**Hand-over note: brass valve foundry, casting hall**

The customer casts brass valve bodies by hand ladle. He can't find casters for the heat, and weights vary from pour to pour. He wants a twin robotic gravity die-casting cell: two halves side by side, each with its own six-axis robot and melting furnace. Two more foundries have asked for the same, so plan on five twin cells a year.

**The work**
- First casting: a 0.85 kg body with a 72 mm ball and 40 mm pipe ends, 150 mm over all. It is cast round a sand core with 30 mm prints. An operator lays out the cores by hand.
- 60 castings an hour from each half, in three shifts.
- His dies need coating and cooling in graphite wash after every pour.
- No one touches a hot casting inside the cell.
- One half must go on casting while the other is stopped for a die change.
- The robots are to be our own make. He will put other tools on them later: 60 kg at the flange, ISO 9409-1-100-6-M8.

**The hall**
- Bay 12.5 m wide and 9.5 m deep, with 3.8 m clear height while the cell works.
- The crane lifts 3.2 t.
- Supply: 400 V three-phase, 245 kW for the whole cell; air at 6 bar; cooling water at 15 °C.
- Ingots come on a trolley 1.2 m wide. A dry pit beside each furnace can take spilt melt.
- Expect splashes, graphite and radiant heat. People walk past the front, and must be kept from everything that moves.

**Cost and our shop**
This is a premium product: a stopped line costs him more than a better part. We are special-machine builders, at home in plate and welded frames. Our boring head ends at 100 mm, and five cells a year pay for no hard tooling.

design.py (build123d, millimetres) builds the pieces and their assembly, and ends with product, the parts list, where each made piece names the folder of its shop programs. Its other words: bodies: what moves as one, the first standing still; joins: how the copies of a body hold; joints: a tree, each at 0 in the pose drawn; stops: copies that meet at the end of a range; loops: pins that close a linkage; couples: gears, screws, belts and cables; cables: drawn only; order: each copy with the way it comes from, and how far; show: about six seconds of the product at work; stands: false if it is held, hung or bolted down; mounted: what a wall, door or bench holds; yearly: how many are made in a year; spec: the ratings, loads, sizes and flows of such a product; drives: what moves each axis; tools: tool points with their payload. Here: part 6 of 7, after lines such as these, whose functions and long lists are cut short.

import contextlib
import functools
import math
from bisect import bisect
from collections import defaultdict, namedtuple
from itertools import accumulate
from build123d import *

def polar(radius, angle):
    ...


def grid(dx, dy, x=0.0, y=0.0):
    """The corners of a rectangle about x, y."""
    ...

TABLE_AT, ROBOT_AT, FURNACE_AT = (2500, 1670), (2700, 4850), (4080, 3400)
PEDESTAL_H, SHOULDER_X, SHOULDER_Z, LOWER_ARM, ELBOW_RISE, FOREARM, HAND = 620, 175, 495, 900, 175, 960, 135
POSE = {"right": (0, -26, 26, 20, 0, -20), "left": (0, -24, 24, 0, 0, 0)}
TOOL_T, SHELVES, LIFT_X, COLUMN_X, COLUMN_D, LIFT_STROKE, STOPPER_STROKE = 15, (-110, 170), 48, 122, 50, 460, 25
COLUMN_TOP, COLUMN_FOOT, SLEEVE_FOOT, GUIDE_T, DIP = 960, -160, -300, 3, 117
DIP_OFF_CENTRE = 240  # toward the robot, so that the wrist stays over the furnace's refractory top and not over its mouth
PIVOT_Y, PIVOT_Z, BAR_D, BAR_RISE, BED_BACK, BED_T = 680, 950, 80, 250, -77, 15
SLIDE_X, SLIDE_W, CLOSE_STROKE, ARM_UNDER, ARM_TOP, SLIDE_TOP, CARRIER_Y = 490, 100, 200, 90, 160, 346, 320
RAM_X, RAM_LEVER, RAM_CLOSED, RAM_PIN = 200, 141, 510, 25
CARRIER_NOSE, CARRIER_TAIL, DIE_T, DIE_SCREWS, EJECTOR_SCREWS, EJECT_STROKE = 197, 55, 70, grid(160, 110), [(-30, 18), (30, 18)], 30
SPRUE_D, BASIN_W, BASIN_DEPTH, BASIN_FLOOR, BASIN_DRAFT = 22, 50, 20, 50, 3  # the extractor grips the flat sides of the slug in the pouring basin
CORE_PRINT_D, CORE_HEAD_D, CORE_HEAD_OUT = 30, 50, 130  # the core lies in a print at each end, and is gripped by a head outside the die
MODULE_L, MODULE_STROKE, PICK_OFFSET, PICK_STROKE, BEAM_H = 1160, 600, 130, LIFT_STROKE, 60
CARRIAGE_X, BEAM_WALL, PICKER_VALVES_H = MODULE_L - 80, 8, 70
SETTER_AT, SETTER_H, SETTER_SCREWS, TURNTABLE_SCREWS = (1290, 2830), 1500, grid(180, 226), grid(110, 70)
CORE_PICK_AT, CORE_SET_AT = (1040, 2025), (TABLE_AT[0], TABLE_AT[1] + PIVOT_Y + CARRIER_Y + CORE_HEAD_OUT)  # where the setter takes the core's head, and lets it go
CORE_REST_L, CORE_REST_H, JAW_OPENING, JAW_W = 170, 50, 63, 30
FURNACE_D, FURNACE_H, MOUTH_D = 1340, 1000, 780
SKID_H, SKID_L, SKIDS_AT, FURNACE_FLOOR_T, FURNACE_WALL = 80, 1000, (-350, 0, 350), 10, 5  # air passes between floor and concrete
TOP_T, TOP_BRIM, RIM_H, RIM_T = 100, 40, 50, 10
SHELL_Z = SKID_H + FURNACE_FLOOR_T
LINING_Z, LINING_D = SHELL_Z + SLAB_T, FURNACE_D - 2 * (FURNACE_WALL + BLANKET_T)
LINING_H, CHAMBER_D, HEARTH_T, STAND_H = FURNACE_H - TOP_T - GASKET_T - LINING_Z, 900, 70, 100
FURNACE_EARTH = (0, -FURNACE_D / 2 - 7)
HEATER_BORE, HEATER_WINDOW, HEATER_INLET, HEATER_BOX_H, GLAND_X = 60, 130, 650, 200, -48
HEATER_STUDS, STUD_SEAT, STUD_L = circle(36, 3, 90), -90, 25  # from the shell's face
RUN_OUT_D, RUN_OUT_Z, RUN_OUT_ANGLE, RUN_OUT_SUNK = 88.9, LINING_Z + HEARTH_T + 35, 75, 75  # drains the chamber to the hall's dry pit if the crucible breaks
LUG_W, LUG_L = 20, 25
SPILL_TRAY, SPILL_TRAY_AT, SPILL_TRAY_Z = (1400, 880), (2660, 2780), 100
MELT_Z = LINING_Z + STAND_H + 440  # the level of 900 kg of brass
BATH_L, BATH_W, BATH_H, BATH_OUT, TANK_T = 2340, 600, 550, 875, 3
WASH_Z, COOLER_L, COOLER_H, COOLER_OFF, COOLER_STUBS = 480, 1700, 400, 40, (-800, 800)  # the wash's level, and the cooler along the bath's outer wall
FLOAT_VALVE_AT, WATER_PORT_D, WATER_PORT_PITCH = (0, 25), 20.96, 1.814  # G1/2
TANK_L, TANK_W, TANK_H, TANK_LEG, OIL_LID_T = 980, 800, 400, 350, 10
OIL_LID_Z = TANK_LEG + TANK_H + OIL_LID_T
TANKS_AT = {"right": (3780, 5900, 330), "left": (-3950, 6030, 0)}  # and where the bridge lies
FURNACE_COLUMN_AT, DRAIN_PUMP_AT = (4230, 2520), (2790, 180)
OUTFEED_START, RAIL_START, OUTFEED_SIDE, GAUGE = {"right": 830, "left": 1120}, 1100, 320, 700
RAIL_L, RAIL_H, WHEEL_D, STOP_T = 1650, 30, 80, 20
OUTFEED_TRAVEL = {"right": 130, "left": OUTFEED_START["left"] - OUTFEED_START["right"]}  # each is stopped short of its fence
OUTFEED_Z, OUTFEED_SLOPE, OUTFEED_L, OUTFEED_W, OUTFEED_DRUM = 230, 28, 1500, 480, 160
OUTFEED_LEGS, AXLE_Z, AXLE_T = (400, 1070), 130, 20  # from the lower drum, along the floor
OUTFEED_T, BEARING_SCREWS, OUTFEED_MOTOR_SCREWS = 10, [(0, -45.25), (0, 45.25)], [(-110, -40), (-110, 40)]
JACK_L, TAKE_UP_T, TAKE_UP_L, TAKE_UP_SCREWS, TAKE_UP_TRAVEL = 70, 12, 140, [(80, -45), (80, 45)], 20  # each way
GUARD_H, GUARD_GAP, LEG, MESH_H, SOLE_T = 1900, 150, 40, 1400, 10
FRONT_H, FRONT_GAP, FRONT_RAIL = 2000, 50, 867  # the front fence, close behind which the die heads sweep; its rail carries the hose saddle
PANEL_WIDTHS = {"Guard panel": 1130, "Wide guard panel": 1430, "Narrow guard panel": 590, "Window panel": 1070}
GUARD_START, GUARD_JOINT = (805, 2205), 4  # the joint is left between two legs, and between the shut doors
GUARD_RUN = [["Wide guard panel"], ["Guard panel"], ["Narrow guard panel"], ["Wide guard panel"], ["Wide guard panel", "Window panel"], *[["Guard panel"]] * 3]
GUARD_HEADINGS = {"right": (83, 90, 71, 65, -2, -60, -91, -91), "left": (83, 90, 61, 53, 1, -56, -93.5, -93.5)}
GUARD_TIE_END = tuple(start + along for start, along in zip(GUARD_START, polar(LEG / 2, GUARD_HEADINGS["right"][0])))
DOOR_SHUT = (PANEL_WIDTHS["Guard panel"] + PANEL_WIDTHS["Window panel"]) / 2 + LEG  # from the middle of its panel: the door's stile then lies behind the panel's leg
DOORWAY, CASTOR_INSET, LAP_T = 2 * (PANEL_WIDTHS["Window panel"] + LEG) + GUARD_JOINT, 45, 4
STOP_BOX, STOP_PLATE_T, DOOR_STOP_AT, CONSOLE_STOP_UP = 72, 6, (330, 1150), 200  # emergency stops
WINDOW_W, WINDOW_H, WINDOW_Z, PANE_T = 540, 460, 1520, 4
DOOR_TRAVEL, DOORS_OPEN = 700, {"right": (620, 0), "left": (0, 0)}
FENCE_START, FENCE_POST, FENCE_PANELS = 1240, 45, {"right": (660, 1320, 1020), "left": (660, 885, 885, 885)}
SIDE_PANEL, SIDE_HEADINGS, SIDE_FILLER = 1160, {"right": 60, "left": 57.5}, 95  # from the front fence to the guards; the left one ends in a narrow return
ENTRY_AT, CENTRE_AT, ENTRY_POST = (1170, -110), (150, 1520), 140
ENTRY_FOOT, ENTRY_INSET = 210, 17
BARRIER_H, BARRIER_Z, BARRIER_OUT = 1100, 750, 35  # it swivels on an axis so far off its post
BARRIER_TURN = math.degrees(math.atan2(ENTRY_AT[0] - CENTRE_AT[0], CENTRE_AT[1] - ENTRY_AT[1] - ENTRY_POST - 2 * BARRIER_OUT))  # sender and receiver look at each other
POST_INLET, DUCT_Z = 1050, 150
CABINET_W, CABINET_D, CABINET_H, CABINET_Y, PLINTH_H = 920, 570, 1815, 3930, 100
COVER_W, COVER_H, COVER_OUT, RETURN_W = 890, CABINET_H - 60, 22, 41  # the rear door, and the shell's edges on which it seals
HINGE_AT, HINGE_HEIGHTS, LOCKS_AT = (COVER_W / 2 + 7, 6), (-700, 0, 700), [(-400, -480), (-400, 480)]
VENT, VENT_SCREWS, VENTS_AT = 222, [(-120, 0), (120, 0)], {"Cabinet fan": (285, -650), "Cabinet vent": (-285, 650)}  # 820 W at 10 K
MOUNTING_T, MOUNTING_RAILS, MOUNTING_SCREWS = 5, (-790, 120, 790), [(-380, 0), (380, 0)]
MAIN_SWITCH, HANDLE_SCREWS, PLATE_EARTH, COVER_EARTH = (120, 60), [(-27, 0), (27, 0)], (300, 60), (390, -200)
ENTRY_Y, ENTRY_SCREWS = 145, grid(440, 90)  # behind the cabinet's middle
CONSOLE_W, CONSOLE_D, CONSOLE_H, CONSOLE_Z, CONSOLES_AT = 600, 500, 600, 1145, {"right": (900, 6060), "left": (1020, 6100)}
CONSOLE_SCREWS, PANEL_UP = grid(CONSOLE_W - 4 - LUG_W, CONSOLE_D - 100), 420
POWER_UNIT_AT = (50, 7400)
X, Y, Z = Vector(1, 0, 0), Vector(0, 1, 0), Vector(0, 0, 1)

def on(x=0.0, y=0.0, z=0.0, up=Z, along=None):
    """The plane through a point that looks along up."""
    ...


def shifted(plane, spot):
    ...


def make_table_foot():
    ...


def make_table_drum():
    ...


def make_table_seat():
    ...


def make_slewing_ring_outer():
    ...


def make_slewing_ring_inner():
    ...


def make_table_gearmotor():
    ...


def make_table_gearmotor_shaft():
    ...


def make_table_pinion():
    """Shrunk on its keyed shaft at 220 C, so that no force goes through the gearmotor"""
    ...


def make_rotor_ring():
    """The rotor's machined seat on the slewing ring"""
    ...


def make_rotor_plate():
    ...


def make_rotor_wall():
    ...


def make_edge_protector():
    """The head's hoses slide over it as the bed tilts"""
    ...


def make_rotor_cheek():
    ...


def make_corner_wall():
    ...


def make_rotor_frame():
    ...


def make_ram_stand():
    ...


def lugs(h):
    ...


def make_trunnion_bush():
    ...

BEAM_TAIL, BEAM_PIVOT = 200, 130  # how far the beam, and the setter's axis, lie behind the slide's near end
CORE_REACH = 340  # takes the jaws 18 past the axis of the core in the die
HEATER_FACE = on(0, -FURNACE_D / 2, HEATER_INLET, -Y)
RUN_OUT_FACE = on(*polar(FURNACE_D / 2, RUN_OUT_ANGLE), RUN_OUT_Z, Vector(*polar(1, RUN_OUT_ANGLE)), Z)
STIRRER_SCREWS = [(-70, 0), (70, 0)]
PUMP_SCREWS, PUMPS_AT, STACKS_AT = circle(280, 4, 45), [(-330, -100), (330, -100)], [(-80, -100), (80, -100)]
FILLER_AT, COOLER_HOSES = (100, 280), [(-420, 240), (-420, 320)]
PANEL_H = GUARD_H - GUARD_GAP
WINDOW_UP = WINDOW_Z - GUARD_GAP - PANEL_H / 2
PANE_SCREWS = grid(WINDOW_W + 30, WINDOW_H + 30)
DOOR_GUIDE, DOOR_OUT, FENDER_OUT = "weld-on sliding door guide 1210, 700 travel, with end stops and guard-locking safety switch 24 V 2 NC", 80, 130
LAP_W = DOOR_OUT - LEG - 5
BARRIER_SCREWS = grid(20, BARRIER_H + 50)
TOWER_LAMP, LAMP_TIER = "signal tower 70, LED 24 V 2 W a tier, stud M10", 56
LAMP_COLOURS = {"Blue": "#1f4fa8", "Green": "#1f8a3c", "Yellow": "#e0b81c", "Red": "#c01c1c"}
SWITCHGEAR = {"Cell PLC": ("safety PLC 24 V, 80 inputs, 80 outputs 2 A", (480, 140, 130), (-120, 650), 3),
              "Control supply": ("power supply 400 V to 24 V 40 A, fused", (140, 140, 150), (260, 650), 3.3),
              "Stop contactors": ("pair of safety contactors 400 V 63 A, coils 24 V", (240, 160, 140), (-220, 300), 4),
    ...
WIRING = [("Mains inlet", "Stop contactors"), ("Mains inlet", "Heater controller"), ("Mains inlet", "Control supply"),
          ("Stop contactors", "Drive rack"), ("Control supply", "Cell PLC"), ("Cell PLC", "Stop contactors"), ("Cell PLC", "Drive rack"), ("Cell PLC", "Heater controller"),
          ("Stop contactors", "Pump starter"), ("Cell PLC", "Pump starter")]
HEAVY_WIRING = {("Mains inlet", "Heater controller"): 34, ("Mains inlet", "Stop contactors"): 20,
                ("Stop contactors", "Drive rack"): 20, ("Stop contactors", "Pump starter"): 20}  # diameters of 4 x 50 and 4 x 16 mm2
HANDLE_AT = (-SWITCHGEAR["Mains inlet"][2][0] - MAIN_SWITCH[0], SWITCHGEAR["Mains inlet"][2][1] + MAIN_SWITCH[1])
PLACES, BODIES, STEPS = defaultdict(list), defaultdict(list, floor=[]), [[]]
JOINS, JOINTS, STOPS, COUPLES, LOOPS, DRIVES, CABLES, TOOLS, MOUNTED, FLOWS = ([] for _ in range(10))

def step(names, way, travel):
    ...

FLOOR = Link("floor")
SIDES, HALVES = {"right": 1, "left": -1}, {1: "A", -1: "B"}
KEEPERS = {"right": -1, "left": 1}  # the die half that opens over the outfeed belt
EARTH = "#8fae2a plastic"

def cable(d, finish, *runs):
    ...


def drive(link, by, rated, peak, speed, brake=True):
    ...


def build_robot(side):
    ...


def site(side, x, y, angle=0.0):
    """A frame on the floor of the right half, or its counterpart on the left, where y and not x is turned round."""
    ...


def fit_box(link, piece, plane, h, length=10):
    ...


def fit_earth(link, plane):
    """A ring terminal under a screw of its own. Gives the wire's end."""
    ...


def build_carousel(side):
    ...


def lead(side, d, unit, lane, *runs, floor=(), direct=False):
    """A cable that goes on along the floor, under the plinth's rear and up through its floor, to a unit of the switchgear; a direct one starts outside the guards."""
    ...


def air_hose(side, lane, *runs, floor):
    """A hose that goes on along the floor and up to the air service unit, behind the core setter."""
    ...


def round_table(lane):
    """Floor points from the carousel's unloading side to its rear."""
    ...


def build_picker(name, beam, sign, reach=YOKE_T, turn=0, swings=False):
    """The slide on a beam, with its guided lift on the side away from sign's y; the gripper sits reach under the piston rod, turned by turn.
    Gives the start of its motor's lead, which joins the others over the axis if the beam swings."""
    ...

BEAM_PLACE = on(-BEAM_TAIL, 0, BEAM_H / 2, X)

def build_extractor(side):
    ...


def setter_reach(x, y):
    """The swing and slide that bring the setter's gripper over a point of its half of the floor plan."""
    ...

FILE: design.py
def build_setter(side, bridge):
    sign, ground = SIDES[side], site(side, *SETTER_AT)
    foot = ground.anchor("Column foot", Pos(-105))
    upright = [FLOOR.at(Pos(sign * (SETTER_AT[0] - x), SETTER_AT[1], 15)) for x in (0, 220)]
    columns = [place.put("Setter column", Rot(0, 0, turn), weld=foot) for place, turn in zip(upright, (180, 0))]
    ground.put("Setter top", Pos(0, 0, SETTER_H), weld=columns)
    fit_box(upright[1], "Terminal box", on(0, -100, 935, -Y), 340)
    fit_box(upright[0], "Air unit", on(0, 100, 935, Y), 340)
    air_hose(side, 0, floor=[(520, 6900), (200, 6200), (300, 5150), (750, 4650), (1330, 4400), (1350, 3700)])  # from the works' main
    seat = ground.at(Pos(0, 0, SETTER_H + 20))
    arm = seat.at(Pos(0, 0, 130)).joint(f"{side} setter swing", "hinge", Z * -sign, (0, 195)).at(Pos(0, 0, -130) * Rot(0, 0, 90 * sign))
    unit = step([seat.copy("Setter drive"), arm.copy("Setter turntable"), seat.copy("Setter motor")], seat.way(), 300)
    seat.screws(on(z=15), SETTER_SCREWS, 10, 30)
    drive(arm, unit, 300, 500, 42)
    beam = arm.at(Pos(BEAM_PIVOT, 0, 200))
    beam.put("Slide beam", BEAM_PLACE, Z)
    arm.screws(on(z=200 + BEAM_WALL), TURNTABLE_SCREWS, 10, 30, travel=150)
    box = upright[1].at(Pos(0, -145, 935))
    (to_die, _), (to_rest, _) = setter_reach(*CORE_SET_AT), setter_reach(*CORE_PICK_AT)
    start = build_picker(f"{side} setter", beam, sign, CORE_REACH, sign * to_die, swings=True)  # over the die, the jaws shut the way the halves do
    rest = site(side, *CORE_PICK_AT, to_die - to_rest).at(Pos(0, -sign * CORE_HEAD_OUT))
    stalk = rest.put("Core rest stalk", Pos(0, 0, BATH_H + 10), weld=bridge)
    rest.put("Core rest", Pos(0, 0, PIVOT_Z), weld=stalk)
    # Lead and hose are tied to the swing motor's lead, and arch from there to the axis, where they take the swing as twist
    arch = lambda out: seat.via(*((x + out, sign * y, z) for x, y, z in ((-40, -42, 535), (-105, -105, 590), (-175, -165, 515), (-200, -180, 350), (-200, -185, 100))))
    cable(10, "black rubber", start[-1:], arch(13), upright[0].via((-sign * 130, -185, 1480), (0, -165, 1390), (sign * 135, -110, 1300), (sign * 135, 110, 1230), (sign * 40, 145, 1170), (sign * 30, 145, 1105)))
    lead(side, 8, "Cell PLC", 3.3, box.via((-sign * 30, 0, -170), (-sign * 30, -15, -350), (sign * 40, -65, -780)), floor=[(1330, 2570), (1560, 2760), (1620, 3400)])
    cable(14, "black rubber", start, arch(0), box.via((sign * 30, 0, 260), (sign * 30, 0, 170)))
    cable(12, "black rubber", box.via((-sign * 20, 40, 920), (-sign * 25, -30, 840), (-sign * 30, -20, 500), (-sign * 30, 0, 170)))
    lead(side, 18, "Drive rack", -2, box.via((0, 0, -170), (0, -5, -350), (sign * 60, -40, -780)), floor=[(1330, 2600), (1540, 2780), (1600, 3400)])


def build_furnace(side):
    sign = SIDES[side]
    ground = FLOOR.at(Pos(sign * FURNACE_AT[0], FURNACE_AT[1]) * Rot(0, 0, 14 * sign))
    skids = [ground.anchor("Furnace skid", on(x, SKID_L / 2, SKID_H / 2, -Y)) for x in SKIDS_AT]
    floor = ground.put("Furnace floor", Pos(0, 0, SKID_H), weld=skids)
    shell = ground.put("Furnace shell", Pos(0, 0, SHELL_Z), weld=floor)
    rim = ground.put("Furnace rim", Pos(0, 0, FURNACE_H - TOP_BRIM - RIM_H), weld=shell)
    wall, brim = ground.at(HEATER_FACE), Pos(0, 0, LINING_Z + LINING_H)
    step([wall.copy("Terminal pad", Pos(*spot), weld=shell) for spot in lugs(HEATER_BOX_H)], wall.way(), 40)
    slab = ground.put("Furnace slab", travel=1100, rests=floor)
    lining = step([ground.copy("Furnace lining", rests=slab), ground.copy("Furnace heater"), ground.copy("Heater feedthrough")], ground.way(), 1100)
    ground.put("Furnace blanket", travel=1100, rests=slab)
    ground.put("Furnace spout", RUN_OUT_FACE.offset(-RUN_OUT_SUNK), travel=120, weld=shell)
    ground.put("Crucible", Pos(0, 0, LINING_Z + STAND_H), travel=900, rests=lining[0])
    ground.put("Crucible seal", brim, press=lining[0])
    ground.put("Furnace gasket", brim, rests=lining[0])
    ground.put("Furnace top", Pos(0, 0, FURNACE_H), rests=rim)
    fit_box(wall, "Heater box", on(z=LUG_L), HEATER_BOX_H, 16)
    for x, y in HEATER_STUDS:
        cable(12, "#e4e0d4 plastic", wall.via((x, y, STUD_SEAT + STUD_L), (1.9 * x, 1.9 * y, -20), (1.5 * x, 1.5 * y, LUG_L)))
    low, out = -HEATER_BOX_H / 2, LUG_L + 36
    cable(8, EARTH, wall.via((60, low, out), (70, low - 150, 40), (75, SHELL_Z + 70 - HEATER_INLET, 17)), fit_earth(ground, on(*FURNACE_EARTH, SHELL_Z)))
    post = FLOOR.at(Pos(sign * FURNACE_COLUMN_AT[0], FURNACE_COLUMN_AT[1]))
    foot = post.anchor("Column foot")
    column = post.put("Furnace column", Pos(0, 0, 15), weld=foot)
    post.put("Column apron", on(0, -75, 15, -Y), weld=[foot, column])
    post.put("Furnace column cap", Pos(0, 0, 1275), weld=column)
    step([post.copy("Grommet 40", on(0, 75, z, Y), press=column) for z in (75, 410)], post.way(Y), 20)
    lead(side, 34, "Heater controller", 3, wall.via((GLAND_X, low - 30, out), (GLAND_X, low - 70, out)),
         post.via((0, 110, 412), (0, 72, 410), (0, 35, 405), (0, -40, 240), (0, 35, 80), (0, 72, 75), (-sign * 4, 105, 73), (-sign * 110, 145, 42), (-sign * 250, 148, 33)),
         floor=[(3850, 2660), (3500, 2620), (3150, 2680), (2950, 3050), (2800, 3550)])
    pan = FLOOR.at(Pos(sign * SPILL_TRAY_AT[0], SPILL_TRAY_AT[1]))
    with pan.aside(f"{side} spill tray", Y, 600):
        sheet = pan.put("Spill tray", Pos(0, 0, SPILL_TRAY_Z))
        MOUNTED.extend(step([pan.copy("Spill tray leg", Pos(*spot), weld=sheet) for spot in grid(SPILL_TRAY[0] - 80, SPILL_TRAY[1] - 240)], pan.way(-Z), 50))


def build_trough(link, kind, length):
    """Welds a folded trough and its two ends."""
    trough_copy = link.put(f"{kind} trough")
    for angle in (0, 180):
        link.at(Rot(0, 0, angle)).put(f"{kind} end", Pos(length / 2), X, weld=trough_copy)
    return trough_copy

def build_bath(side):
    """Gives the bridge at its far end."""
    sign = SIDES[side]
    ground = FLOOR.at(Pos(sign * TABLE_AT[0], TABLE_AT[1]) * Rot(0, 0, 120 * sign) * Pos(0, BATH_OUT))
    stirrers, bridges = [], {}
    with ground.aside(f"{side} bath", Y, 900):
        trough_copy = build_trough(ground, "Bath", BATH_L)
        MOUNTED.append(trough_copy)
        cooler = ground.at(Pos(0, BATH_W / 2 - TANK_T - COOLER_OFF))
        cooler.put("Bath cooler", travel=600, weld=trough_copy)
        cooler.put("Water valve", Pos(sign * COOLER_STUBS[1], 0, WASH_Z + 18), travel=60)
        cooler.put("Hose elbow", on(sign * COOLER_STUBS[0], 0, WASH_Z + 18, along=X * sign), travel=60)
        for way in (1, -1):
            end = ground.at(Pos(way * (BATH_L / 2 - 110), 0, BATH_H) * Rot(0, 0, 0 if way == sign else 180))
            bridges[way] = end.put("Bath bridge", weld=trough_copy)
            if way == sign:
                end.put("Bath hood", on(0, -20, 174, -Y), Z, weld=bridges[way])
                valve = end.copy("Float valve", Pos(*FLOAT_VALVE_AT, 10) * Rot(0, 0, 90 + 90 * sign))
                STEPS[-1].append({"put": [valve], "path": [end.way(Z * -60), end.way(X * -400 * sign), end.way(Z * 600)]})
            end.put("Stirrer", Pos(0, 150, 10) * Rot(0, 0, 180), travel=500)
            end.screws(on(0, 150, 20), STIRRER_SCREWS, 8, 20)
            stirrers.append(end.via((0, 237, 225), (0, 330, 215), (0, 410, 0)))
    pump = FLOOR.at(Pos(sign * DRAIN_PUMP_AT[0], DRAIN_PUMP_AT[1]))
    MOUNTED.append(step([pump.copy("Drain pump"), pump.copy("Drain pump hood")], pump.way(), 700)[0])
    near, far = (ground.at(Pos(way * sign * (BATH_L / 2 - 110))) for way in (-1, 1))
    stirrers = stirrers[::sign]
    for k, depth in enumerate((60, 380)):  # suction and return, over the rim
        x = sign * (150 + 50 * k)
        cable(24, "black rubber", pump.via((-sign * 30, 60, 70 + 30 * k), (-sign * 60, 140, 70 + 30 * k)),
              near.via((x - sign * 30, -450, 190), (x, -410, 480), (x, -380, 572), (x, -320, 590), (x, -262, 565), (x, -250, 480), (x, -250, depth)))
    # Supply, return and make-up water go over the inner rim and along the floor to the works' cooling water main
    stub, y = COOLER_STUBS[1], BATH_W / 2 - TANK_T - COOLER_OFF
    starts = [[(BATH_L / 2 - 110, FLOAT_VALVE_AT[1], BATH_H + 35), (BATH_L / 2 - 125, FLOAT_VALVE_AT[1], BATH_H + 75), (950, 10, BATH_H + 75), (900, -100, BATH_H + 30)],
              [(stub, y, WASH_Z + 90), (stub + 10, y - 10, WASH_Z + 135), (860, 150, WASH_Z + 130), (875, -100, BATH_H + 30)],
              [(45 - stub, y, WASH_Z + 46), (120 - stub, y, WASH_Z + 45), (0, y, WASH_Z), (600, y, WASH_Z + 10), (720, 160, WASH_Z + 60), (830, -100, BATH_H + 30)]]
    for k, points in enumerate(starts):
        x = 900 - 25 * k
        cable(18, "black rubber", ground.via(*((sign * u, v, z) for u, v, z in (*points, (x, -290, BATH_H + 18), (x, -370, BATH_H + 12), (x, -410, 470), (x, -415, 150)))),
              FLOOR.via(*((sign * (u + 22 * k), v + 10 * k, 14) for u, v in ((1690, 2420), (1720, 2750), (1720, 3400), (1450, 4400), (800, 4760), (440, 5250), (370, 6200), (700, 6900)))))
    lead(side, 10, "Drive rack", -2.6, stirrers[0], far.via((0, 420, 200), (sign * 120, 380, 12), (sign * 260, 0, 9)), floor=[(1580, 2760), (1640, 3400)])
    lead(side, 10, "Drive rack", 1.3, stirrers[1], near.via((0, -420, 200), (0, -600, 12)), floor=round_table(2))
    lead(side, 10, "Drive rack", 1.8, pump.via((0, -70, 316), (sign * 20, -85, 250), (sign * 100, -30, 120), (sign * 60, 200, 14)), floor=[(2800, 900), *round_table(3)])
    return bridges[sign]


def build_tank(ground, name, top, place):
    with ground.aside(name, travel=900):
        trough_copy = build_trough(ground.at(Pos(0, 0, TANK_LEG)), "Tank", TANK_L)
        for x, y in grid(TANK_L - 120, TANK_W + 30):
            MOUNTED.append(ground.put("Tank leg", Pos(x, y), Y * math.copysign(1, y), weld=trough_copy))
        for x, y in grid(290, TANK_W + 20):
            ground.put("Tank rib", Pos(x, y, TANK_LEG + 10), Y * math.copysign(1, y), weld=trough_copy)
        ground.put(top, Pos(place, 0, TANK_LEG + TANK_H), weld=trough_copy)


def build_power_unit():
    ground = FLOOR.at(Pos(*POWER_UNIT_AT))
    build_tank(ground, "oil tank", "Oil tank lid", 0)
    lid = ground.at(Pos(0, 0, OIL_LID_Z))
    lid.put("Oil filler", Pos(*FILLER_AT))
    for side, (x, y), stack in zip(("left", "right"), PUMPS_AT, STACKS_AT):
        lid.put("Oil pump", Pos(x, y), travel=400)
        lid.screws(on(x, y, 20), PUMP_SCREWS, 10, 30)
        way = SIDES[side]
        cable(30, "black rubber", lid.via((way * 40, y, 480), (way * 45, y + 10, 680), (way * 200, y + 150, 800), (x, y + 260, 600), (x, y + 230, 200), (x, y + 105, 120)))
        lead(side, 18, "Pump starter", -3.2, lid.via((x, y - 180, 470), (x, y - 300, 400), (x, y - 400, -100)), floor=[(abs(x) + 60, 6600), (450, 5500)], direct=True)
        fit_box(lid, "Valve stack", on(*stack), 200, 16)
        lead(side, 8, "Cell PLC", -3.95, lid.via((way * 45, -200, 150), (way * 45, -330, 130), (way * 45, -500, -60)), floor=[(200, 6700), (330, 5500)], direct=True)
    ground.anchor("Chiller", Pos(-850, 300))
    for x, y in COOLER_HOSES:
        cable(24, "black rubber", lid.via((-560, y, 190), (-470, y, 180), (x, y, 100), (x, y, 20), (x, y, -60), (x, y, -300)))
    cable(12, "black rubber", ground.via((-700, 0, 200), (-700, -70, 160), (-700, -180, 14)), FLOOR.via((-600, 6900, 9)))  # its own feed from the works' mains, so that it serves either half alone


def build_outfeed(side):
    sign = SIDES[side]
    track, start, rolled_in = site(side, *TABLE_AT, -30).at(Pos(0, sign * OUTFEED_SIDE)), OUTFEED_START[side], OUTFEED_START["right"]
    rolled_out = rolled_in + OUTFEED_TRAVEL[side]
    for y in (GAUGE / 2, -GAUGE / 2):
        rail = track.anchor("Outfeed rail", on(RAIL_START, y, RAIL_H / 2, X))
        ends = (rolled_in + OUTFEED_LEGS[0] - (WHEEL_D + STOP_T) / 2, rolled_out + OUTFEED_LEGS[1] + (WHEEL_D + STOP_T) / 2)
        step([track.copy("Rail stop", Pos(x, y, RAIL_H), weld=rail) for x in ends], track.way(), 50)
    tread = Pos(OUTFEED_LEGS[0], GAUGE / 2, RAIL_H)
    ground = track.at(Pos(start) * tread).joint(f"{side} outfeed travel", "slide", X, (rolled_in - start, rolled_out - start), lifts_off=True).at(tread.inverse())
    slope = ground.at(Pos(0, 0, OUTFEED_Z) * Rot(0, -OUTFEED_SLOPE, 0))
    outer = OUTFEED_W / 2 + OUTFEED_T
    with ground.aside(f"{side} outfeed", Z, 70, then=X * 2000):
        ties = step([slope.copy("Outfeed tie", on(x, OUTFEED_W / 2, 0, -Y)) for x in (250, OUTFEED_L - 250)], slope.way(), 200)
        plates = {way: slope.put("Outfeed side", on(0, way * outer + OUTFEED_T * (way < 0), 0, -Y), Y * way, weld=ties) for way in (1, -1)}
        for x, piece in zip(OUTFEED_LEGS, ("Short outfeed leg", "Long outfeed leg")):
            legs = [ground.put(piece, Pos(x, way * (outer + 30), AXLE_Z + AXLE_T), Y * way, weld=plates[way]) for way in plates]
            ground.put("Outfeed axle", on(x, GAUGE / 2 + 40, AXLE_Z + AXLE_T / 2, -Y), -Z, weld=legs)
        step([ground.copy("Rail castor", Pos(x, way * GAUGE / 2, AXLE_Z)) for x in OUTFEED_LEGS for way in plates], ground.way(-Z), 50)
        jacks = {way: on(TAKE_UP_L, way * (outer + LUG_W / 2), 0, X, Z) for way in plates}
        for way, jack in jacks.items():
            slope.put("Jack lug", jack.offset(TAKE_UP_TRAVEL), Y * way, 50, weld=plates[way])
        axes = [slope.at(on(x, up=Y * sign)).joint(f"{side} outfeed{word}", "hinge", Z * sign) for x, word in ((OUTFEED_L, ""), (0, " tail"))]
        drums = []
        for axis, x, way in zip(axes, (OUTFEED_L, 0), (X, -X)):
            seats = [on(x, end.Y * (outer + TAKE_UP_T * (x == 0)), 0, end) for end in (Y, -Y)]
            with slope.aside(f"{axis.name} drum", way, 300):
                drums.append(axis.put("Outfeed drum"))
                for seat in seats:
                    if x == 0:
                        slope.put("Take up plate", seat.offset(-TAKE_UP_T), travel=150)
                    slope.put("Drum bearing", seat, travel=150)
            for seat in seats:
                slope.screws(seat.offset(10), BEARING_SCREWS, 10, 20)
        for seat, jack in zip(seats, jacks.values()):
            slope.put("Jack screw", jack.offset(JACK_L), travel=50)
            slope.screws(seat, TAKE_UP_SCREWS, 10, 20)
        face = on(OUTFEED_L, sign * outer, 0, Y * sign)
        # The hub is keyed and pressed on the drum's stub; its end screw is left out
        motor = step([slope.copy("Outfeed gearmotor", face), axes[0].copy("Outfeed gearmotor hub", Pos(0, 0, outer), press=drums[0])], slope.way(Y * sign), 200)
        slope.screws(face.offset(10), OUTFEED_MOTOR_SCREWS, 8, 20)
        belt = slope.copy("Outfeed belt", on(OUTFEED_L / 2, up=Y))
        STEPS[-1].append({"put": [belt], "in_place": "wound"})
    COUPLES.append({"follows": axes[1].name, "drive": axes[0].name, "between": drums[::-1], "belt": belt})
    drive(axes[0], motor, 60, 110, 108)
    lead(side, 10, "Drive rack", 0.8, slope.at(face).via((-30, 0, 300), (-40, 0, 370)), ground.via((1150, sign * 680, 500)),
         track.via(*((start + x, sign * y, z) for x, y, z in ((1300, 700, 150), (1250, 680, 14), (900, 600, 9), (300, 480, 9)))), floor=round_table(1)[2:])


def build_panel(link, pieces, grip=0):
    """Folded sheets side by side between two uprights; the cell lies toward the frame's -y. A door has a grip at that x. Gives the uprights and the sheets."""
    door, width = bool(grip), sum(PANEL_WIDTHS[piece] for piece in pieces)
    half, edge, panels, sheets = (width + LEG) / 2, width / 2, [], {}
    for piece in pieces:
        edge -= PANEL_WIDTHS[piece]
        sheets[piece] = on(edge + PANEL_WIDTHS[piece] / 2, 14, GUARD_GAP + PANEL_H / 2, -Y)
        panels.append(link.put(piece, sheets[piece], weld=panels[:]))
        if piece != "Narrow guard panel":
            link.put(piece.replace("panel", "rail"), on(edge + 6, -0.5, 1000, X), -Y, weld=panels[-1])
    legs = [link.put("Door stile" if door else "Guard leg", Pos(way * half, 0, 100 * door + SOLE_T), X * way, weld=panels[-(way < 0)]) for way in (1, -1)]
    feet = [link.put("Stile cap" if door else "Panel foot", on(way * half, 0, 100 * door, along=X * -way), -Z, 50, weld=leg) for way, leg in zip((1, -1), legs)]
    if door:
        link.put("Door grip", on(grip, 12, 1200, -Y), weld=panels)
        step([link.copy("Castor", Pos(way * (half - CASTOR_INSET), 0, 100)) for way in (1, -1)], link.way(-Z), 50)
    else:
        MOUNTED.extend(feet)
    if "Window panel" in sheets:
        window = shifted(sheets["Window panel"], (0, WINDOW_UP))
        link.put("Door glass" if door else "Window pane", window.offset(2))
        link.screws(window.offset(2 + PANE_T), PANE_SCREWS, 4, 12)
        step([link.at(window).copy("Pane nut", on(*spot, 0, -Z)) for spot in PANE_SCREWS], link.way(Y), 20)
    return legs, panels


def fit_lamp(link, holder, colours):
    link.put("Lamp seat", weld=holder)
    step([link.copy("Lamp base", Pos(0, 0, SOLE_T))] + [link.copy(f"{name} lamp", Pos(0, 0, SOLE_T + 85 + LAMP_TIER * k)) for k, name in enumerate(colours)], link.way(), 50)


def fit_stop(link, plane, holder):
    """An emergency stop on its welded plate. Gives the start of its lead."""
    link.put("Stop plate", plane, travel=50, weld=holder)
    face = link.at(plane.offset(STOP_PLATE_T))
    step([face.copy("Stop box"), face.copy("Stop button")], face.way(), 100)
    face.screws(on(z=5), lugs(STOP_BOX), 5, 10)
    return face.via((20, -STOP_BOX / 2, 25), (20, -STOP_BOX / 2 - 45, 22))


def guard_frames(side):
    """The middle of each panel. At a corner, the legs stand back until their inner edges leave the joint; the doorway comes before the last panel."""
    sign, headings, corner, frames = SIDES[side], GUARD_HEADINGS[side], Vector(GUARD_START), []
    for pieces, heading, turned_to in zip(GUARD_RUN, headings, headings[1:] + headings[-1:]):
        way, length = Vector(polar(1, heading)), sum(map(PANEL_WIDTHS.get, pieces)) + 2 * LEG
        middle = corner + way * length / 2
        frames.append(FLOOR.at(on(sign * middle.X, middle.Y, along=Vector(way.X, sign * way.Y))))
        gap = GUARD_JOINT + LEG * math.tan(math.radians(abs(turned_to - heading) / 2)) if turned_to != heading else DOORWAY
        corner += way * length + (way + Vector(polar(1, turned_to))) * gap / 2
    return frames


def build_door(side, number, frame, legs):
    """A sliding door on its panel: the front one is 1, the rear one 2, and they shut on each other. Gives the far end of its track."""
    toward, opened, half = SIDES[side] * (2 * number - 3), DOORS_OPEN[side][number - 1], (PANEL_WIDTHS["Window panel"] + LEG) / 2
    edge = frame.at(Pos(toward * (PANEL_WIDTHS["Guard panel"] + LEG) / 2))
    stays = [edge.put("Fender stay", on(0, -LEG / 2, z, -Y), weld=legs[toward < 0]) for z in (300, 900, 1480)]
    edge.put("Door fender", Pos(0, -FENDER_OUT, GUARD_GAP), -Y, weld=stays)
    door = frame.at(Pos(toward * 400, DOOR_OUT, GUARD_H + 22)).joint(f"{side} door {number}", "slide", X * -toward, (-opened, DOOR_TRAVEL - opened))
    door = door.at(Pos(toward * (DOOR_SHUT - 400 - opened), 0, -GUARD_H - 22))
    guide = step([frame.copy("Door track", Pos(0, 0, GUARD_H), weld=legs), door.copy("Door runner", Pos(0, 0, GUARD_H) * Rot(0, 0, 90 - 90 * toward))], frame.way(), 100)
    end = frame.via((-toward * 590, DOOR_OUT, GUARD_H + 36))
    with door.aside(door.name, Y):
        stiles, sheets = build_panel(door, ["Window panel"], -toward * 330)
        JOINS.extend([guide[1], stile, "weld"] for stile in stiles)
        door.put("Door lap", Pos(-toward * half, -(LEG + LAP_W) / 2, GUARD_GAP), -Y, weld=stiles[toward > 0])
        if number == 2:
            door.put("Door catch", on(toward * half, LEG / 2, GUARD_H - 45, Y, X * toward), travel=50, weld=stiles[toward < 0])
            start = fit_stop(door, on(toward * DOOR_STOP_AT[0], 14, DOOR_STOP_AT[1], Y, -X), sheets)
            # The stop's lead runs along the door, and hangs in a loop that follows its travel
            cable(6, "black rubber", start, door.via(*((toward * x, 28, z) for x, z in ((270, 1000), (120, 990), (-350, 990), (-480, 1020), (-520, 1150), (-520, 1650), (-530, 1800), (-590, 1800)))),
                  frame.via(*((toward * x, DOOR_OUT + y, z) for x, y, z in ((-100, 50, 1250), (-380, 60, 1250), (-570, 50, 1750), (-590, 40, GUARD_H + 40), (-590, 15, GUARD_H + 65)))), end)
    # The guide's switch goes on once track and runner are welded
    edge.put("Door switch", Pos(0, 0, GUARD_H + 20) if number == 2 else on(toward * 20, 0, GUARD_H + 40, X * -toward, Z * toward), Z, 100)
    return end


def build_guards(side):
    """Goes from the front door's panel round to the middle fence. Gives the last upright."""
    sign = SIDES[side]
    for k, (frame, pieces) in enumerate(zip(guard_frames(side)[::-1], GUARD_RUN[::-1])):
        with frame.aside(f"{side} guard {k + 1}", travel=2000):
            legs, _ = build_panel(frame, pieces[::sign])
            if k < 2:
                switch = build_door(side, k + 1, frame, legs)
            if k == 0:
                lead(side, 6, "Cell PLC", 4, frame.via((0, DOOR_OUT - 14, GUARD_H + 22), (0, 10, GUARD_H + 24), (0, -20, GUARD_H + 12), *((0, -26, z) for z in range(GUARD_H - 30, 100, -200)), (0, -30, 80), (0, -90, 8)),
                     floor=[(4860, 2400), (4870, 3400), (4850, 4400), (4600, 5250), (3600, 5310), (2050, 5290)])
            if k == 2:
                top = frame.at(Pos(sign * (PANEL_WIDTHS["Guard panel"] / 2 + 10), 0, GUARD_H))
                fit_lamp(top, legs[sign < 0], ["Red", "Yellow"])
                cable(8, "black rubber", top.via((0, 35, 75), (sign * 20, 70, 85)), switch)  # the rear door's switch and emergency stop go on in the lamp's lead
                lead(side, 10, "Cell PLC", 2.7, top.via((0, -35, 75), (0, -60, 40), *((-sign * 30, -45, -z) for z in range(100, 1800, 200)), (-sign * 40, -75, -1840), (-sign * 120, -200, -1885)),
                     floor=[(4700, 5420), (3600, 5340), (2050, 5320)])
    return legs[sign > 0]


def build_fence(link, widths, low=False, first=True, corner=None, front=False):
    """Posts and mesh along the frame's x; the post of number corner stands close to another. Gives the panels and the last post."""
    def post(k, x):
        foot = link.anchor("Panel foot" if k == corner else "Guard foot", on(x, along=-X if k else X))
        return link.put("Low fence post" if low else "Front fence post" if front else "Fence post", Pos(x, 0, SOLE_T), weld=foot)
    edges = [0, *accumulate(w + FENCE_POST for w in widths)]
    posts = [[post(k, x)] if k or first else [] for k, x in enumerate(edges)]
    kind, gap, travel = ("Front fence panel", FRONT_GAP, FRONT_H) if front else ("Mesh panel", 130, 1400)
    return [link.put("Low mesh panel" if low else f"{kind} {w}", on(x + FENCE_POST / 2, 0, gap, -Y), Z, travel, weld=a + b)
            for w, x, a, b in zip(widths, edges, posts, posts[1:])], posts[-1]


def build_front(side):
    sign, grey = SIDES[side], "#b9bab4 plastic"
    panels, _ = build_fence(site(side, FENCE_START - FENCE_POST / 2, 20), FENCE_PANELS[side], first=False, corner=len(FENCE_PANELS[side]), front=True)
    FLOOR.put("Name plate", on(sign * 2090, 10, FRONT_H - 72, -Y), weld=panels[1])
    FLOOR.put("Hose saddle", Pos(sign * 1720, -45, 930), -Y, weld=panels[0])
    build_fence(site(side, *TABLE_AT, -30).at(Pos(OUTFEED_START[side] + 990, -sign * 120)), (480,), low=True)
    end = FENCE_START + sum(w + FENCE_POST for w in FENCE_PANELS[side])
    flank = site(side, end - FENCE_POST / 2, 20, SIDE_HEADINGS[side]).at(Pos(FENCE_POST + 10))
    _, last = build_fence(flank, (SIDE_PANEL,), corner=0)
    if sign < 0:
        flank.put(f"Mesh panel {SIDE_FILLER}", on(SIDE_PANEL + FENCE_POST - 8, -FENCE_POST / 2, 130, -X, -Y), travel=600, weld=last)
    for at, turn in ((ENTRY_AT, 0), (CENTRE_AT, 180)):
        ground = FLOOR.at(Pos(sign * at[0], at[1]) * Rot(0, 0, turn))
        foot = ground.anchor("Entry foot")
        post = ground.put("Entry post", Pos(0, 0, 10), weld=foot)
        ground.put("Entry cap", Pos(0, 0, MESH_H - 3), weld=post)
        span = ENTRY_FOOT - 2 * ENTRY_INSET
        MOUNTED.extend(step([ground.copy("Anchor screw", Pos(*spot, 10)) for spot in grid(span, span)], ground.way(), 40))
        face = ground.at(on(0, ENTRY_POST / 2, BARRIER_Z, Y, -X))
        aimed = Pos(0, 0, BARRIER_OUT) * Rot(0, sign * BARRIER_TURN, 0)
        step([face.copy("Light barrier", aimed), face.copy("Barrier window", aimed), *(face.copy("Barrier bracket", Rot(0, 0, a)) for a in (0, 180))], face.way(), 100)
        face.screws(on(z=5), BARRIER_SCREWS, 5, 10)
        top, bottom = (face.via(*((0, way * (BARRIER_H / 2 + y), BARRIER_OUT) for y in (12, 50))) for way in (1, -1))
        if not turn:
            fit_box(ground, "Button box", on(-sign * ENTRY_POST / 2, -25, 1140, X * -sign, Y * -sign), 300)
            cable(10, grey, ground.via((-sign * 105, -25, 990), (-sign * 95, -60, 860), (sign * 20, -120, 760), (sign * 170, -130, 900), (sign * 215, -110, 1153)))
            cable(8, grey, top, ground.via((-sign * 30, 100, MESH_H - 5), (-sign * 95, 70, MESH_H + 10), (-sign * 108, -10, MESH_H - 30), (-sign * 105, -25, 1290)))
        else:
            lead(side, 8, "Cell PLC", -1.5, bottom, ground.via((sign * 40, 100, 105), (sign * 88, 60, 70), (sign * 92, -60, 45), (sign * 70, -135, 25)), floor=[(210, 1680), (360, 2000), (560, 2800), (1150, 3400)])
    stand = FLOOR.at(Pos(sign * 1440, -130))
    foot = stand.anchor("Guard foot")
    post = stand.put("Lamp post", Pos(0, 0, SOLE_T), weld=foot)
    duct = stand.put("Floor duct", on(sign * 30, 0, DUCT_Z, X * sign), -Y, weld=post)
    stand.put("Duct knee", on(sign * 1160, -34 + 4 * sign, 0, Y * -sign, X * sign), -Y, weld=duct)
    fit_lamp(stand.at(Pos(0, 0, MESH_H)), post, LAMP_COLOURS)
    stand.put("Grommet 25", on(0, -30, POST_INLET, -Y), travel=20, press=post)
    display = stand.at(on(0, -30, 1258, -Y))
    step([display.copy("Display box"), display.copy("Display screen")], display.way(), 150)
    display.screws(on(z=5), lugs(210), 5, 10)
    cable(6, grey, stand.via((0, -35, MESH_H + 75), (-sign * 20, -75, MESH_H + 60), (-sign * 40, -85, 1363)))
    lead(side, 12, "Cell PLC", 2.3, stand.via((sign * 50, -70, 1153), (sign * 35, -85, 1100), (0, -62, POST_INLET + 4), (0, -36, POST_INLET), (0, -14, POST_INLET), (0, 8, POST_INLET - 30),
                                              *((0, 0, z) for z in (960, 850, 600, 350, 240)), (sign * 3, 0, DUCT_Z + 30),
                                              *((sign * x, 0, DUCT_Z) for x in (30, 80, 200, 600, 1000, 1120, 1180)), (sign * 1250, 0, 100), (sign * 1230, 90, 12)),
         floor=[(2660, 200), (2740, 520), (2900, 950), *round_table(4)])
    coil = [(sign * (1720 + 230 * math.sin(a * math.pi / 4)), -20 - 3.5 * a, 624 + 335 * math.cos(a * math.pi / 4)) for a in range(-2, 19)]
    cable(12, "#c43c3c rubber", FLOOR.via((sign * 1492, -90, 420), *coil))  # a loose air hose for blowing off the dies, hung up


def build_middle():
    pole = FLOOR.at(Pos(0, CENTRE_AT[1] - 100))
    foot = pole.anchor("Guard foot")
    pole.put("Socket pole", Pos(0, 0, SOLE_T), travel=1500, weld=foot)
    fit_box(pole, "Socket box", on(0, -20, 1028, -Y), 460)
    fit_box(pole, "Junction box", on(0, -20, 1508, -Y), 140)
    cable(14, "black rubber", pole.via((40, -60, 1438), (40, -60, 1258)))
    lead("right", 16, "Mains inlet", 3.7, pole.via((50, -50, 798), (46, -10, 600), (44, 40, 150), (44, 160, 45), (120, 230, 32)), floor=[(190, 1700), (340, 2020), (620, 2780), (1200, 3350)])
    build_fence(FLOOR.at(Pos(0, 1850) * Rot(0, 0, 90)), (885, 885))
    for side in SIDES:
        build_fence(site(side, 70, 1760, 30), (780,), corner=1)


def build_cabinet(side):
    sign = SIDES[side]
    ground, middle = FLOOR.at(Pos(sign * (CABINET_W / 2 + 5), CABINET_Y)), PLINTH_H + CABINET_H / 2
    plinth = ground.anchor("Cabinet plinth", on(0, CABINET_D / 2, PLINTH_H, -Z))
    board = on(0, 60, middle, Y, -X)
    for x in (-330, 330):
        ground.anchor("Guard foot", Pos(x, CABINET_D + 35) * Rot(0, 0, 90), weld=plinth)
    shell = ground.put("Cabinet shell", Pos(0, 0, PLINTH_H), travel=2000, weld=plinth)
    step([ground.copy("Mounting rail", on(2 - CABINET_W / 2, 54, middle + z, X), weld=shell) for z in MOUNTING_RAILS], ground.way(), 1800)
    step([ground.copy("Cabinet rail", on(RETURN_W - CABINET_W / 2, CABINET_D - 10, middle + way * (CABINET_H / 2 - 30), X), weld=shell) for way in (1, -1)], ground.way(Y), 50)
    ground.put("Mounting plate", board, travel=600)
    ground.screws(board.offset(MOUNTING_T), [(x, y) for x, _ in MOUNTING_SCREWS for y in MOUNTING_RAILS], 8, 16)
    cable(6, EARTH, ground.at(board).via((320, -50, 135), (325, -30, 170), (365, 30, 140), (380, 58, 60)), fit_earth(ground, shifted(board, PLATE_EARTH).offset(MOUNTING_T)))
    entry = ground.at(Pos(0, CABINET_D / 2 + ENTRY_Y, PLINTH_H))
    step([entry.copy("Clinch nut M5", on(*spot, -2, -Z), press=plinth) for spot in ENTRY_SCREWS], entry.way(-Z), 20)
    entry.put("Cable entry", travel=50)
    entry.screws(on(z=5), ENTRY_SCREWS, 5, 10)
    ground.put("Cabinet roof", on(0, CABINET_D / 2, PLINTH_H + CABINET_H + 2, -Z), Z, weld=shell)
    for name, (_, size, spot, _) in SWITCHGEAR.items():
        fit_box(ground, name, shifted(board, spot).offset(MOUNTING_T), size[1])
    for k, pair in enumerate(WIRING):
        ends = [(x + size[0] * (k - 4) / 12, z + 30 - 14 * (k % 2), size[2] + MOUNTING_T) for _, size, (x, z), _ in map(SWITCHGEAR.get, pair)]
        first, last = (Vector(x, z, 300 + 8 * k) for x, z, _ in ends)
        cable(HEAVY_WIRING.get(pair, 10), "black rubber", ground.at(board).via(ends[0], *(tuple(first + (last - first) * n / 3) for n in range(4)), ends[1]))
    lead(side, 45, "Mains inlet", 0, floor=[(640, 6900), (300, 6200), (400, 5200)], direct=True)  # from the works' mains
    rear, inside, pin = ground.at(on(0, CABINET_D + COVER_OUT, middle, -Y)), ground.at(board), Pos(HINGE_AT[0], 0, HINGE_AT[1])
    locks = [f"{side} cabinet lock {k}" for k in (1, 2)]
    door = rear.at(pin).joint(f"{side} cabinet door", "hinge", -Y, (0, 90), after=dict.fromkeys(locks, 90)).at(pin.inverse())
    fittings = [*((piece, spot, VENT_SCREWS) for piece, spot in VENTS_AT.items()), ("Switch handle", HANDLE_AT, HANDLE_SCREWS)]
    with door.aside(door.name, X, 20, then=Z * -300):
        cover = door.put("Cabinet cover")
        for name, spot in zip(locks, LOCKS_AT):
            cam = door.at(Pos(*spot, 12)).joint(name, "hinge", Z, (0, 90))
            JOINTS[-1]["holds_by"] = step([door.copy("Lock housing", Pos(*spot), weld=cover), cam.copy("Lock cam", Pos(0, 0, -12))], door.way(), 60)
        step([door.copy("Clinch nut M5", shifted(on(*at, 2), spot), press=cover) for _, at, spots in fittings for spot in spots], door.way(), 20)
        door.put("Clinch nut M5", on(*COVER_EARTH, 0, -Z), travel=20, press=cover)
        strap = fit_earth(door, on(*COVER_EARTH, 2, along=-X))
    for y in HINGE_HEIGHTS:
        _, knuckle = step([rear.copy("Hinge fork", Pos(0, y) * pin, weld=shell), door.copy("Hinge knuckle", Pos(0, y) * pin, weld=cover)], rear.way(-Z), 50)
    STOPS.append({"joint": door.name, "at": 90, "between": [knuckle, shell]})
    STEPS[-1].append({"put": [door.copy("Cabinet seal", glue=cover)], "in_place": "wound"})  # laid round the open door from its roll
    for piece, at, spots in fittings:
        door.put(piece, on(*at, 0, -Z), travel=150)
        door.screws(on(*at, -14, -Z), spots, 5, 20)
    cable(6, EARTH, inside.via((380, -200, 135), (370, -240, 220), (200, -270, 300), (-200, -280, 330)), door.via((250, -330, 110), (290, -215, 40)), strap)
    cable(6, "black rubber", inside.via((220, 610, 155), (150, 560, 290), (-360, 400, 300), (-370, -400, 340), (-300, -620, 340)), door.via((330, -500, 135), (360, -548, 100)))
    x, y = CONSOLES_AT[side]
    stand = FLOOR.at(Pos(sign * x, y) * Rot(0, 0, -35 * sign))
    foot = stand.anchor("Column foot")
    post = stand.put("Console post", Pos(0, 0, 15), weld=foot)
    floor = stand.put("Console lid", Pos(0, 0, CONSOLE_Z), weld=post)
    halves = [stand.put("Console half", Pos(0, 0, CONSOLE_Z + 3) * Rot(0, 0, a), travel=700, weld=floor) for a in (0, 180)]
    level, brim = CONSOLE_Z + 3 + PANEL_UP, CONSOLE_Z + 3 + CONSOLE_H
    step([stand.copy("Lid lug", Pos(*spot, brim - LUG_L), weld=halves[spot[0] < 0]) for spot in CONSOLE_SCREWS], stand.way(), 40)
    step([stand.copy("Clinch nut M5", shifted(on(0, 2 - CONSOLE_D / 2, level, Y), spot), press=halves[0]) for spot in lugs(130)], stand.way(Y), 20)
    stand.put("Grommet 24", on(0, CONSOLE_D / 2, level, Y), travel=30, press=halves[1])
    fit_box(stand, "Operator panel", on(0, -CONSOLE_D / 2, level, -Y), 130)
    stand.put("Console lid", Pos(0, 0, brim))
    stand.screws(on(z=brim + 3), CONSOLE_SCREWS, 8, 16)
    back = CONSOLE_D / 2
    stop = fit_stop(stand, on(0, -back, CONSOLE_Z + CONSOLE_STOP_UP, -Y), halves[0])
    lead(side, 6, "Cell PLC", -3.45, stop, stand.via((20, -back - 22, CONSOLE_Z), (10, -back + 30, CONSOLE_Z - 90), (0, -110, 900), (0, -85, 750), (0, -80, 500), (0, -110, 150), (0, -260, 12)), floor=[(545, 5300)], direct=True)
    lead(side, 8, "Cell PLC", -3.7, stand.via(*((0, y, level) for y in (-back, 0, back - 30, back + 5, back + 15)), (0, back + 45, level - 50), (0, back + 20, CONSOLE_Z - 20), (-sign * 30, 130, 900),
                                              (-sign * 90, 40, 500), (-sign * 90, -100, 150), (-sign * 40, -260, 12)), floor=[(520, 5300)], direct=True)


for half in SIDES:
    build_carousel(half)
    far_bridge = build_bath(half)
    build_outfeed(half)
    build_extractor(half)
    build_setter(half, far_bridge)
    with FLOOR.aside(f"{half} robot", travel=2500):
        build_robot(half)
    build_furnace(half)
    build_tank(FLOOR.at(Pos(*TANKS_AT[half][:2])), f"{half} rear tank", "Tank bridge", TANKS_AT[half][2])
    build_cabinet(half)
build_power_unit()
free_ends = [build_guards(half) for half in SIDES]
for half in SIDES:
    build_front(half)
build_middle()
FLOOR.put("Guard tie", on(*GUARD_TIE_END, GUARD_H + 12.5, -X), Z, weld=free_ends)


# ======== One casting cycle ========

def reach(side, x, y, z, heading):
    """The robot's axes, from its drawn pose, that hold the raised ladle upright with its spout on a point of its half of the floor plan."""
    back = polar(HAND + COLUMN_X, heading)
    dx, dy = x - back[0] - ROBOT_AT[0], y - back[1] - ROBOT_AT[1]
    out, up = math.hypot(dx, dy) - SHOULDER_X, z - SLEEVE_FOOT - PEDESTAL_H - SHOULDER_Z
    span, upper = math.hypot(out, up), math.hypot(FOREARM, ELBOW_RISE)
    lean = math.atan2(out, up) - math.acos((LOWER_ARM ** 2 + span ** 2 - upper ** 2) / (2 * LOWER_ARM * span))
    pitch = math.atan2(LOWER_ARM * math.cos(lean) - up, out - LOWER_ARM * math.sin(lean)) + math.atan2(ELBOW_RISE, FOREARM)
    turn = SIDES[side] * math.atan2(dy, dx)
    yaw = SIDES[side] * math.radians(heading) - turn
    angles = (turn, lean, pitch - lean, math.atan2(-math.sin(yaw), math.sin(pitch) * math.cos(yaw)),
              -math.acos(math.cos(pitch) * math.cos(yaw)), math.atan2(math.cos(pitch) * math.sin(yaw), math.sin(pitch)))
    return {f"axis {k}": round(math.degrees(a) - drawn, 1) for k, (a, drawn) in enumerate(zip(angles, POSE[side]), 1)}


def cycle(side):
    """Seconds and moves: shut the door, grip the last casting and draw it off with the ejector, fetch the core and hold it while first slide A and then slide B shuts,
    fill the ladle, pour, index, strip the casting on to the keeper, and dip the emptied die in graphite."""
    die, emptied = (TABLE_AT[0], TABLE_AT[1] + PIVOT_Y + CARRIER_Y), 3 if side == "right" else 2
    keeper, stripper = HALVES[KEEPERS[side]], HALVES[-KEEPERS[side]]
    both = lambda head, word, value: {f"head {head} {word} {half}": value for half in HALVES.values()}
    heading = math.degrees(math.atan2(FURNACE_AT[1] - ROBOT_AT[1], FURNACE_AT[0] - ROBOT_AT[0]))
    spot = [middle - off for middle, off in zip(FURNACE_AT, polar(DIP_OFF_CENTRE, heading))]
    over_furnace, in_melt = (reach(side, *spot, z, heading) for z in (FURNACE_H + 200, MELT_Z - DIP + LIFT_STROKE))
    at_rest, at_die = ({"setter swing": round(swing, 2), "setter slide": round(slide, 1)} for swing, slide in (setter_reach(*CORE_PICK_AT), setter_reach(*CORE_SET_AT)))
    clear = lambda pose: {**pose, "setter slide": pose["setter slide"] - 6}  # the fixed jaw stands off the core
    return [(1.0, {"door 1": -DOORS_OPEN[side][0], **clear(at_rest), "extractor slide": -45, "outfeed travel": OUTFEED_START["right"] - OUTFEED_START[side]}),
            (0.4, {"setter lift": PICK_STROKE, "extractor lift": PICK_STROKE}),
            (0.2, {**at_rest, "setter jaw": JAW_OPENING - CORE_HEAD_D, "extractor slide": 0}),
            (0.4, {"setter lift": 0, "extractor jaw": JAW_OPENING - BASIN_W}),
            (0.9, {**over_furnace, **at_die, f"head {emptied} ejector {keeper}": EJECT_STROKE, "extractor slide": -EJECT_STROKE}),
            (0.6, {**in_melt, "ladle lift": -LIFT_STROKE, "stopper": STOPPER_STROKE, "setter lift": PICK_STROKE, f"head {emptied} ejector {keeper}": 0, "extractor slide": -50}),
            (0.4, {"head 1 slide A": CLOSE_STROKE, "extractor jaw": 0}),
            (0.4, {"stopper": 0, "head 1 slide B": CLOSE_STROKE, "extractor lift": 0, "outfeed": 50}),
            (0.2, {**clear(at_die), "setter jaw": 0, "outfeed": 70}),
            (0.6, {**over_furnace, "ladle lift": 0, "setter lift": 0, "extractor slide": -MODULE_STROKE / 2, "outfeed": 130}),
            (1.1, {**reach(side, *die, PIVOT_Z + 450, -90), "setter swing": 0, "setter slide": 0, "outfeed": 240}),
            (0.4, {"ladle lift": -330, "outfeed": 280}),
            (0.4, {"stopper": STOPPER_STROKE, "outfeed": 320}),
            (0.4, {"ladle lift": 0, "stopper": 0, "outfeed": 360}),
            (0.8, {**{f"axis {k}": 0 for k in range(1, 7)}, "outfeed": 440}),
            (1.2, {"table": -120 * SIDES[side], "extractor slide": 0, "outfeed": 560}),
            (0.5, {f"head {emptied} ram": 2 * RAM_LEVER, f"head 1 slide {stripper}": CLOSE_STROKE - EJECT_STROKE, f"head 1 ejector {stripper}": EJECT_STROKE, "outfeed": 610}),
            # Only now do the emptied dies go under, so that the air leaves by their core prints
            (0.6, {**both(emptied, "swing", 90), **both(1, "slide", 0), f"head 1 ejector {stripper}": 0, "outfeed": 670})]


SHOW = [{"move": {f"{side} {joint}": value for side, (_, moves) in zip(SIDES, steps) for joint, value in moves.items()}, "seconds": steps[0][0]}
        for steps in zip(*map(cycle, SIDES))]

if __name__ == "__main__":
    assembly = Compound(children=[
        *[place * make_table_foot() for place in PLACES["Table foot"]],  # Table foot

        *[place * make_table_drum() for place in PLACES["Table drum"]],  # Table drum
        *[place * make_table_seat() for place in PLACES["Table seat"]],  # Table seat
        *[place * make_table_gearmotor() for place in PLACES["Table gearmotor"]],  # Table gearmotor
        *[place * make_table_gearmotor_shaft() for place in PLACES["Table gearmotor shaft"]],  # Table gearmotor shaft
        *[place * make_table_pinion() for place in PLACES["Table pinion"]],  # Table pinion
        *[place * make_slewing_ring_outer() for place in PLACES["Slewing ring outer"]],  # Slewing ring outer
        *[place * make_slewing_ring_inner() for place in PLACES["Slewing ring inner"]],  # Slewing ring inner
        *[place * make_rotor_plate() for place in PLACES["Rotor plate"]],  # Rotor plate
        *[place * make_rotor_ring() for place in PLACES["Rotor ring"]],  # Rotor ring
        *[place * make_ram_stand() for place in PLACES["Ram stand"]],  # Ram stand
        *[place * make_rotor_cheek() for place in PLACES["Rotor cheek"]],  # Rotor cheek
        *[place * make_rotor_wall() for place in PLACES["Rotor wall"]],  # Rotor wall
        *[place * make_edge_protector() for place in PLACES["Edge protector"]],  # Edge protector
        *[place * make_corner_wall() for place in PLACES["Corner wall"]],  # Corner wall
        *[place * make_rotor_frame() for place in PLACES["Rotor frame"]],  # Rotor frame
        *[place * make_trunnion_bush() for place in PLACES["Trunnion bush"]],  # Trunnion bush
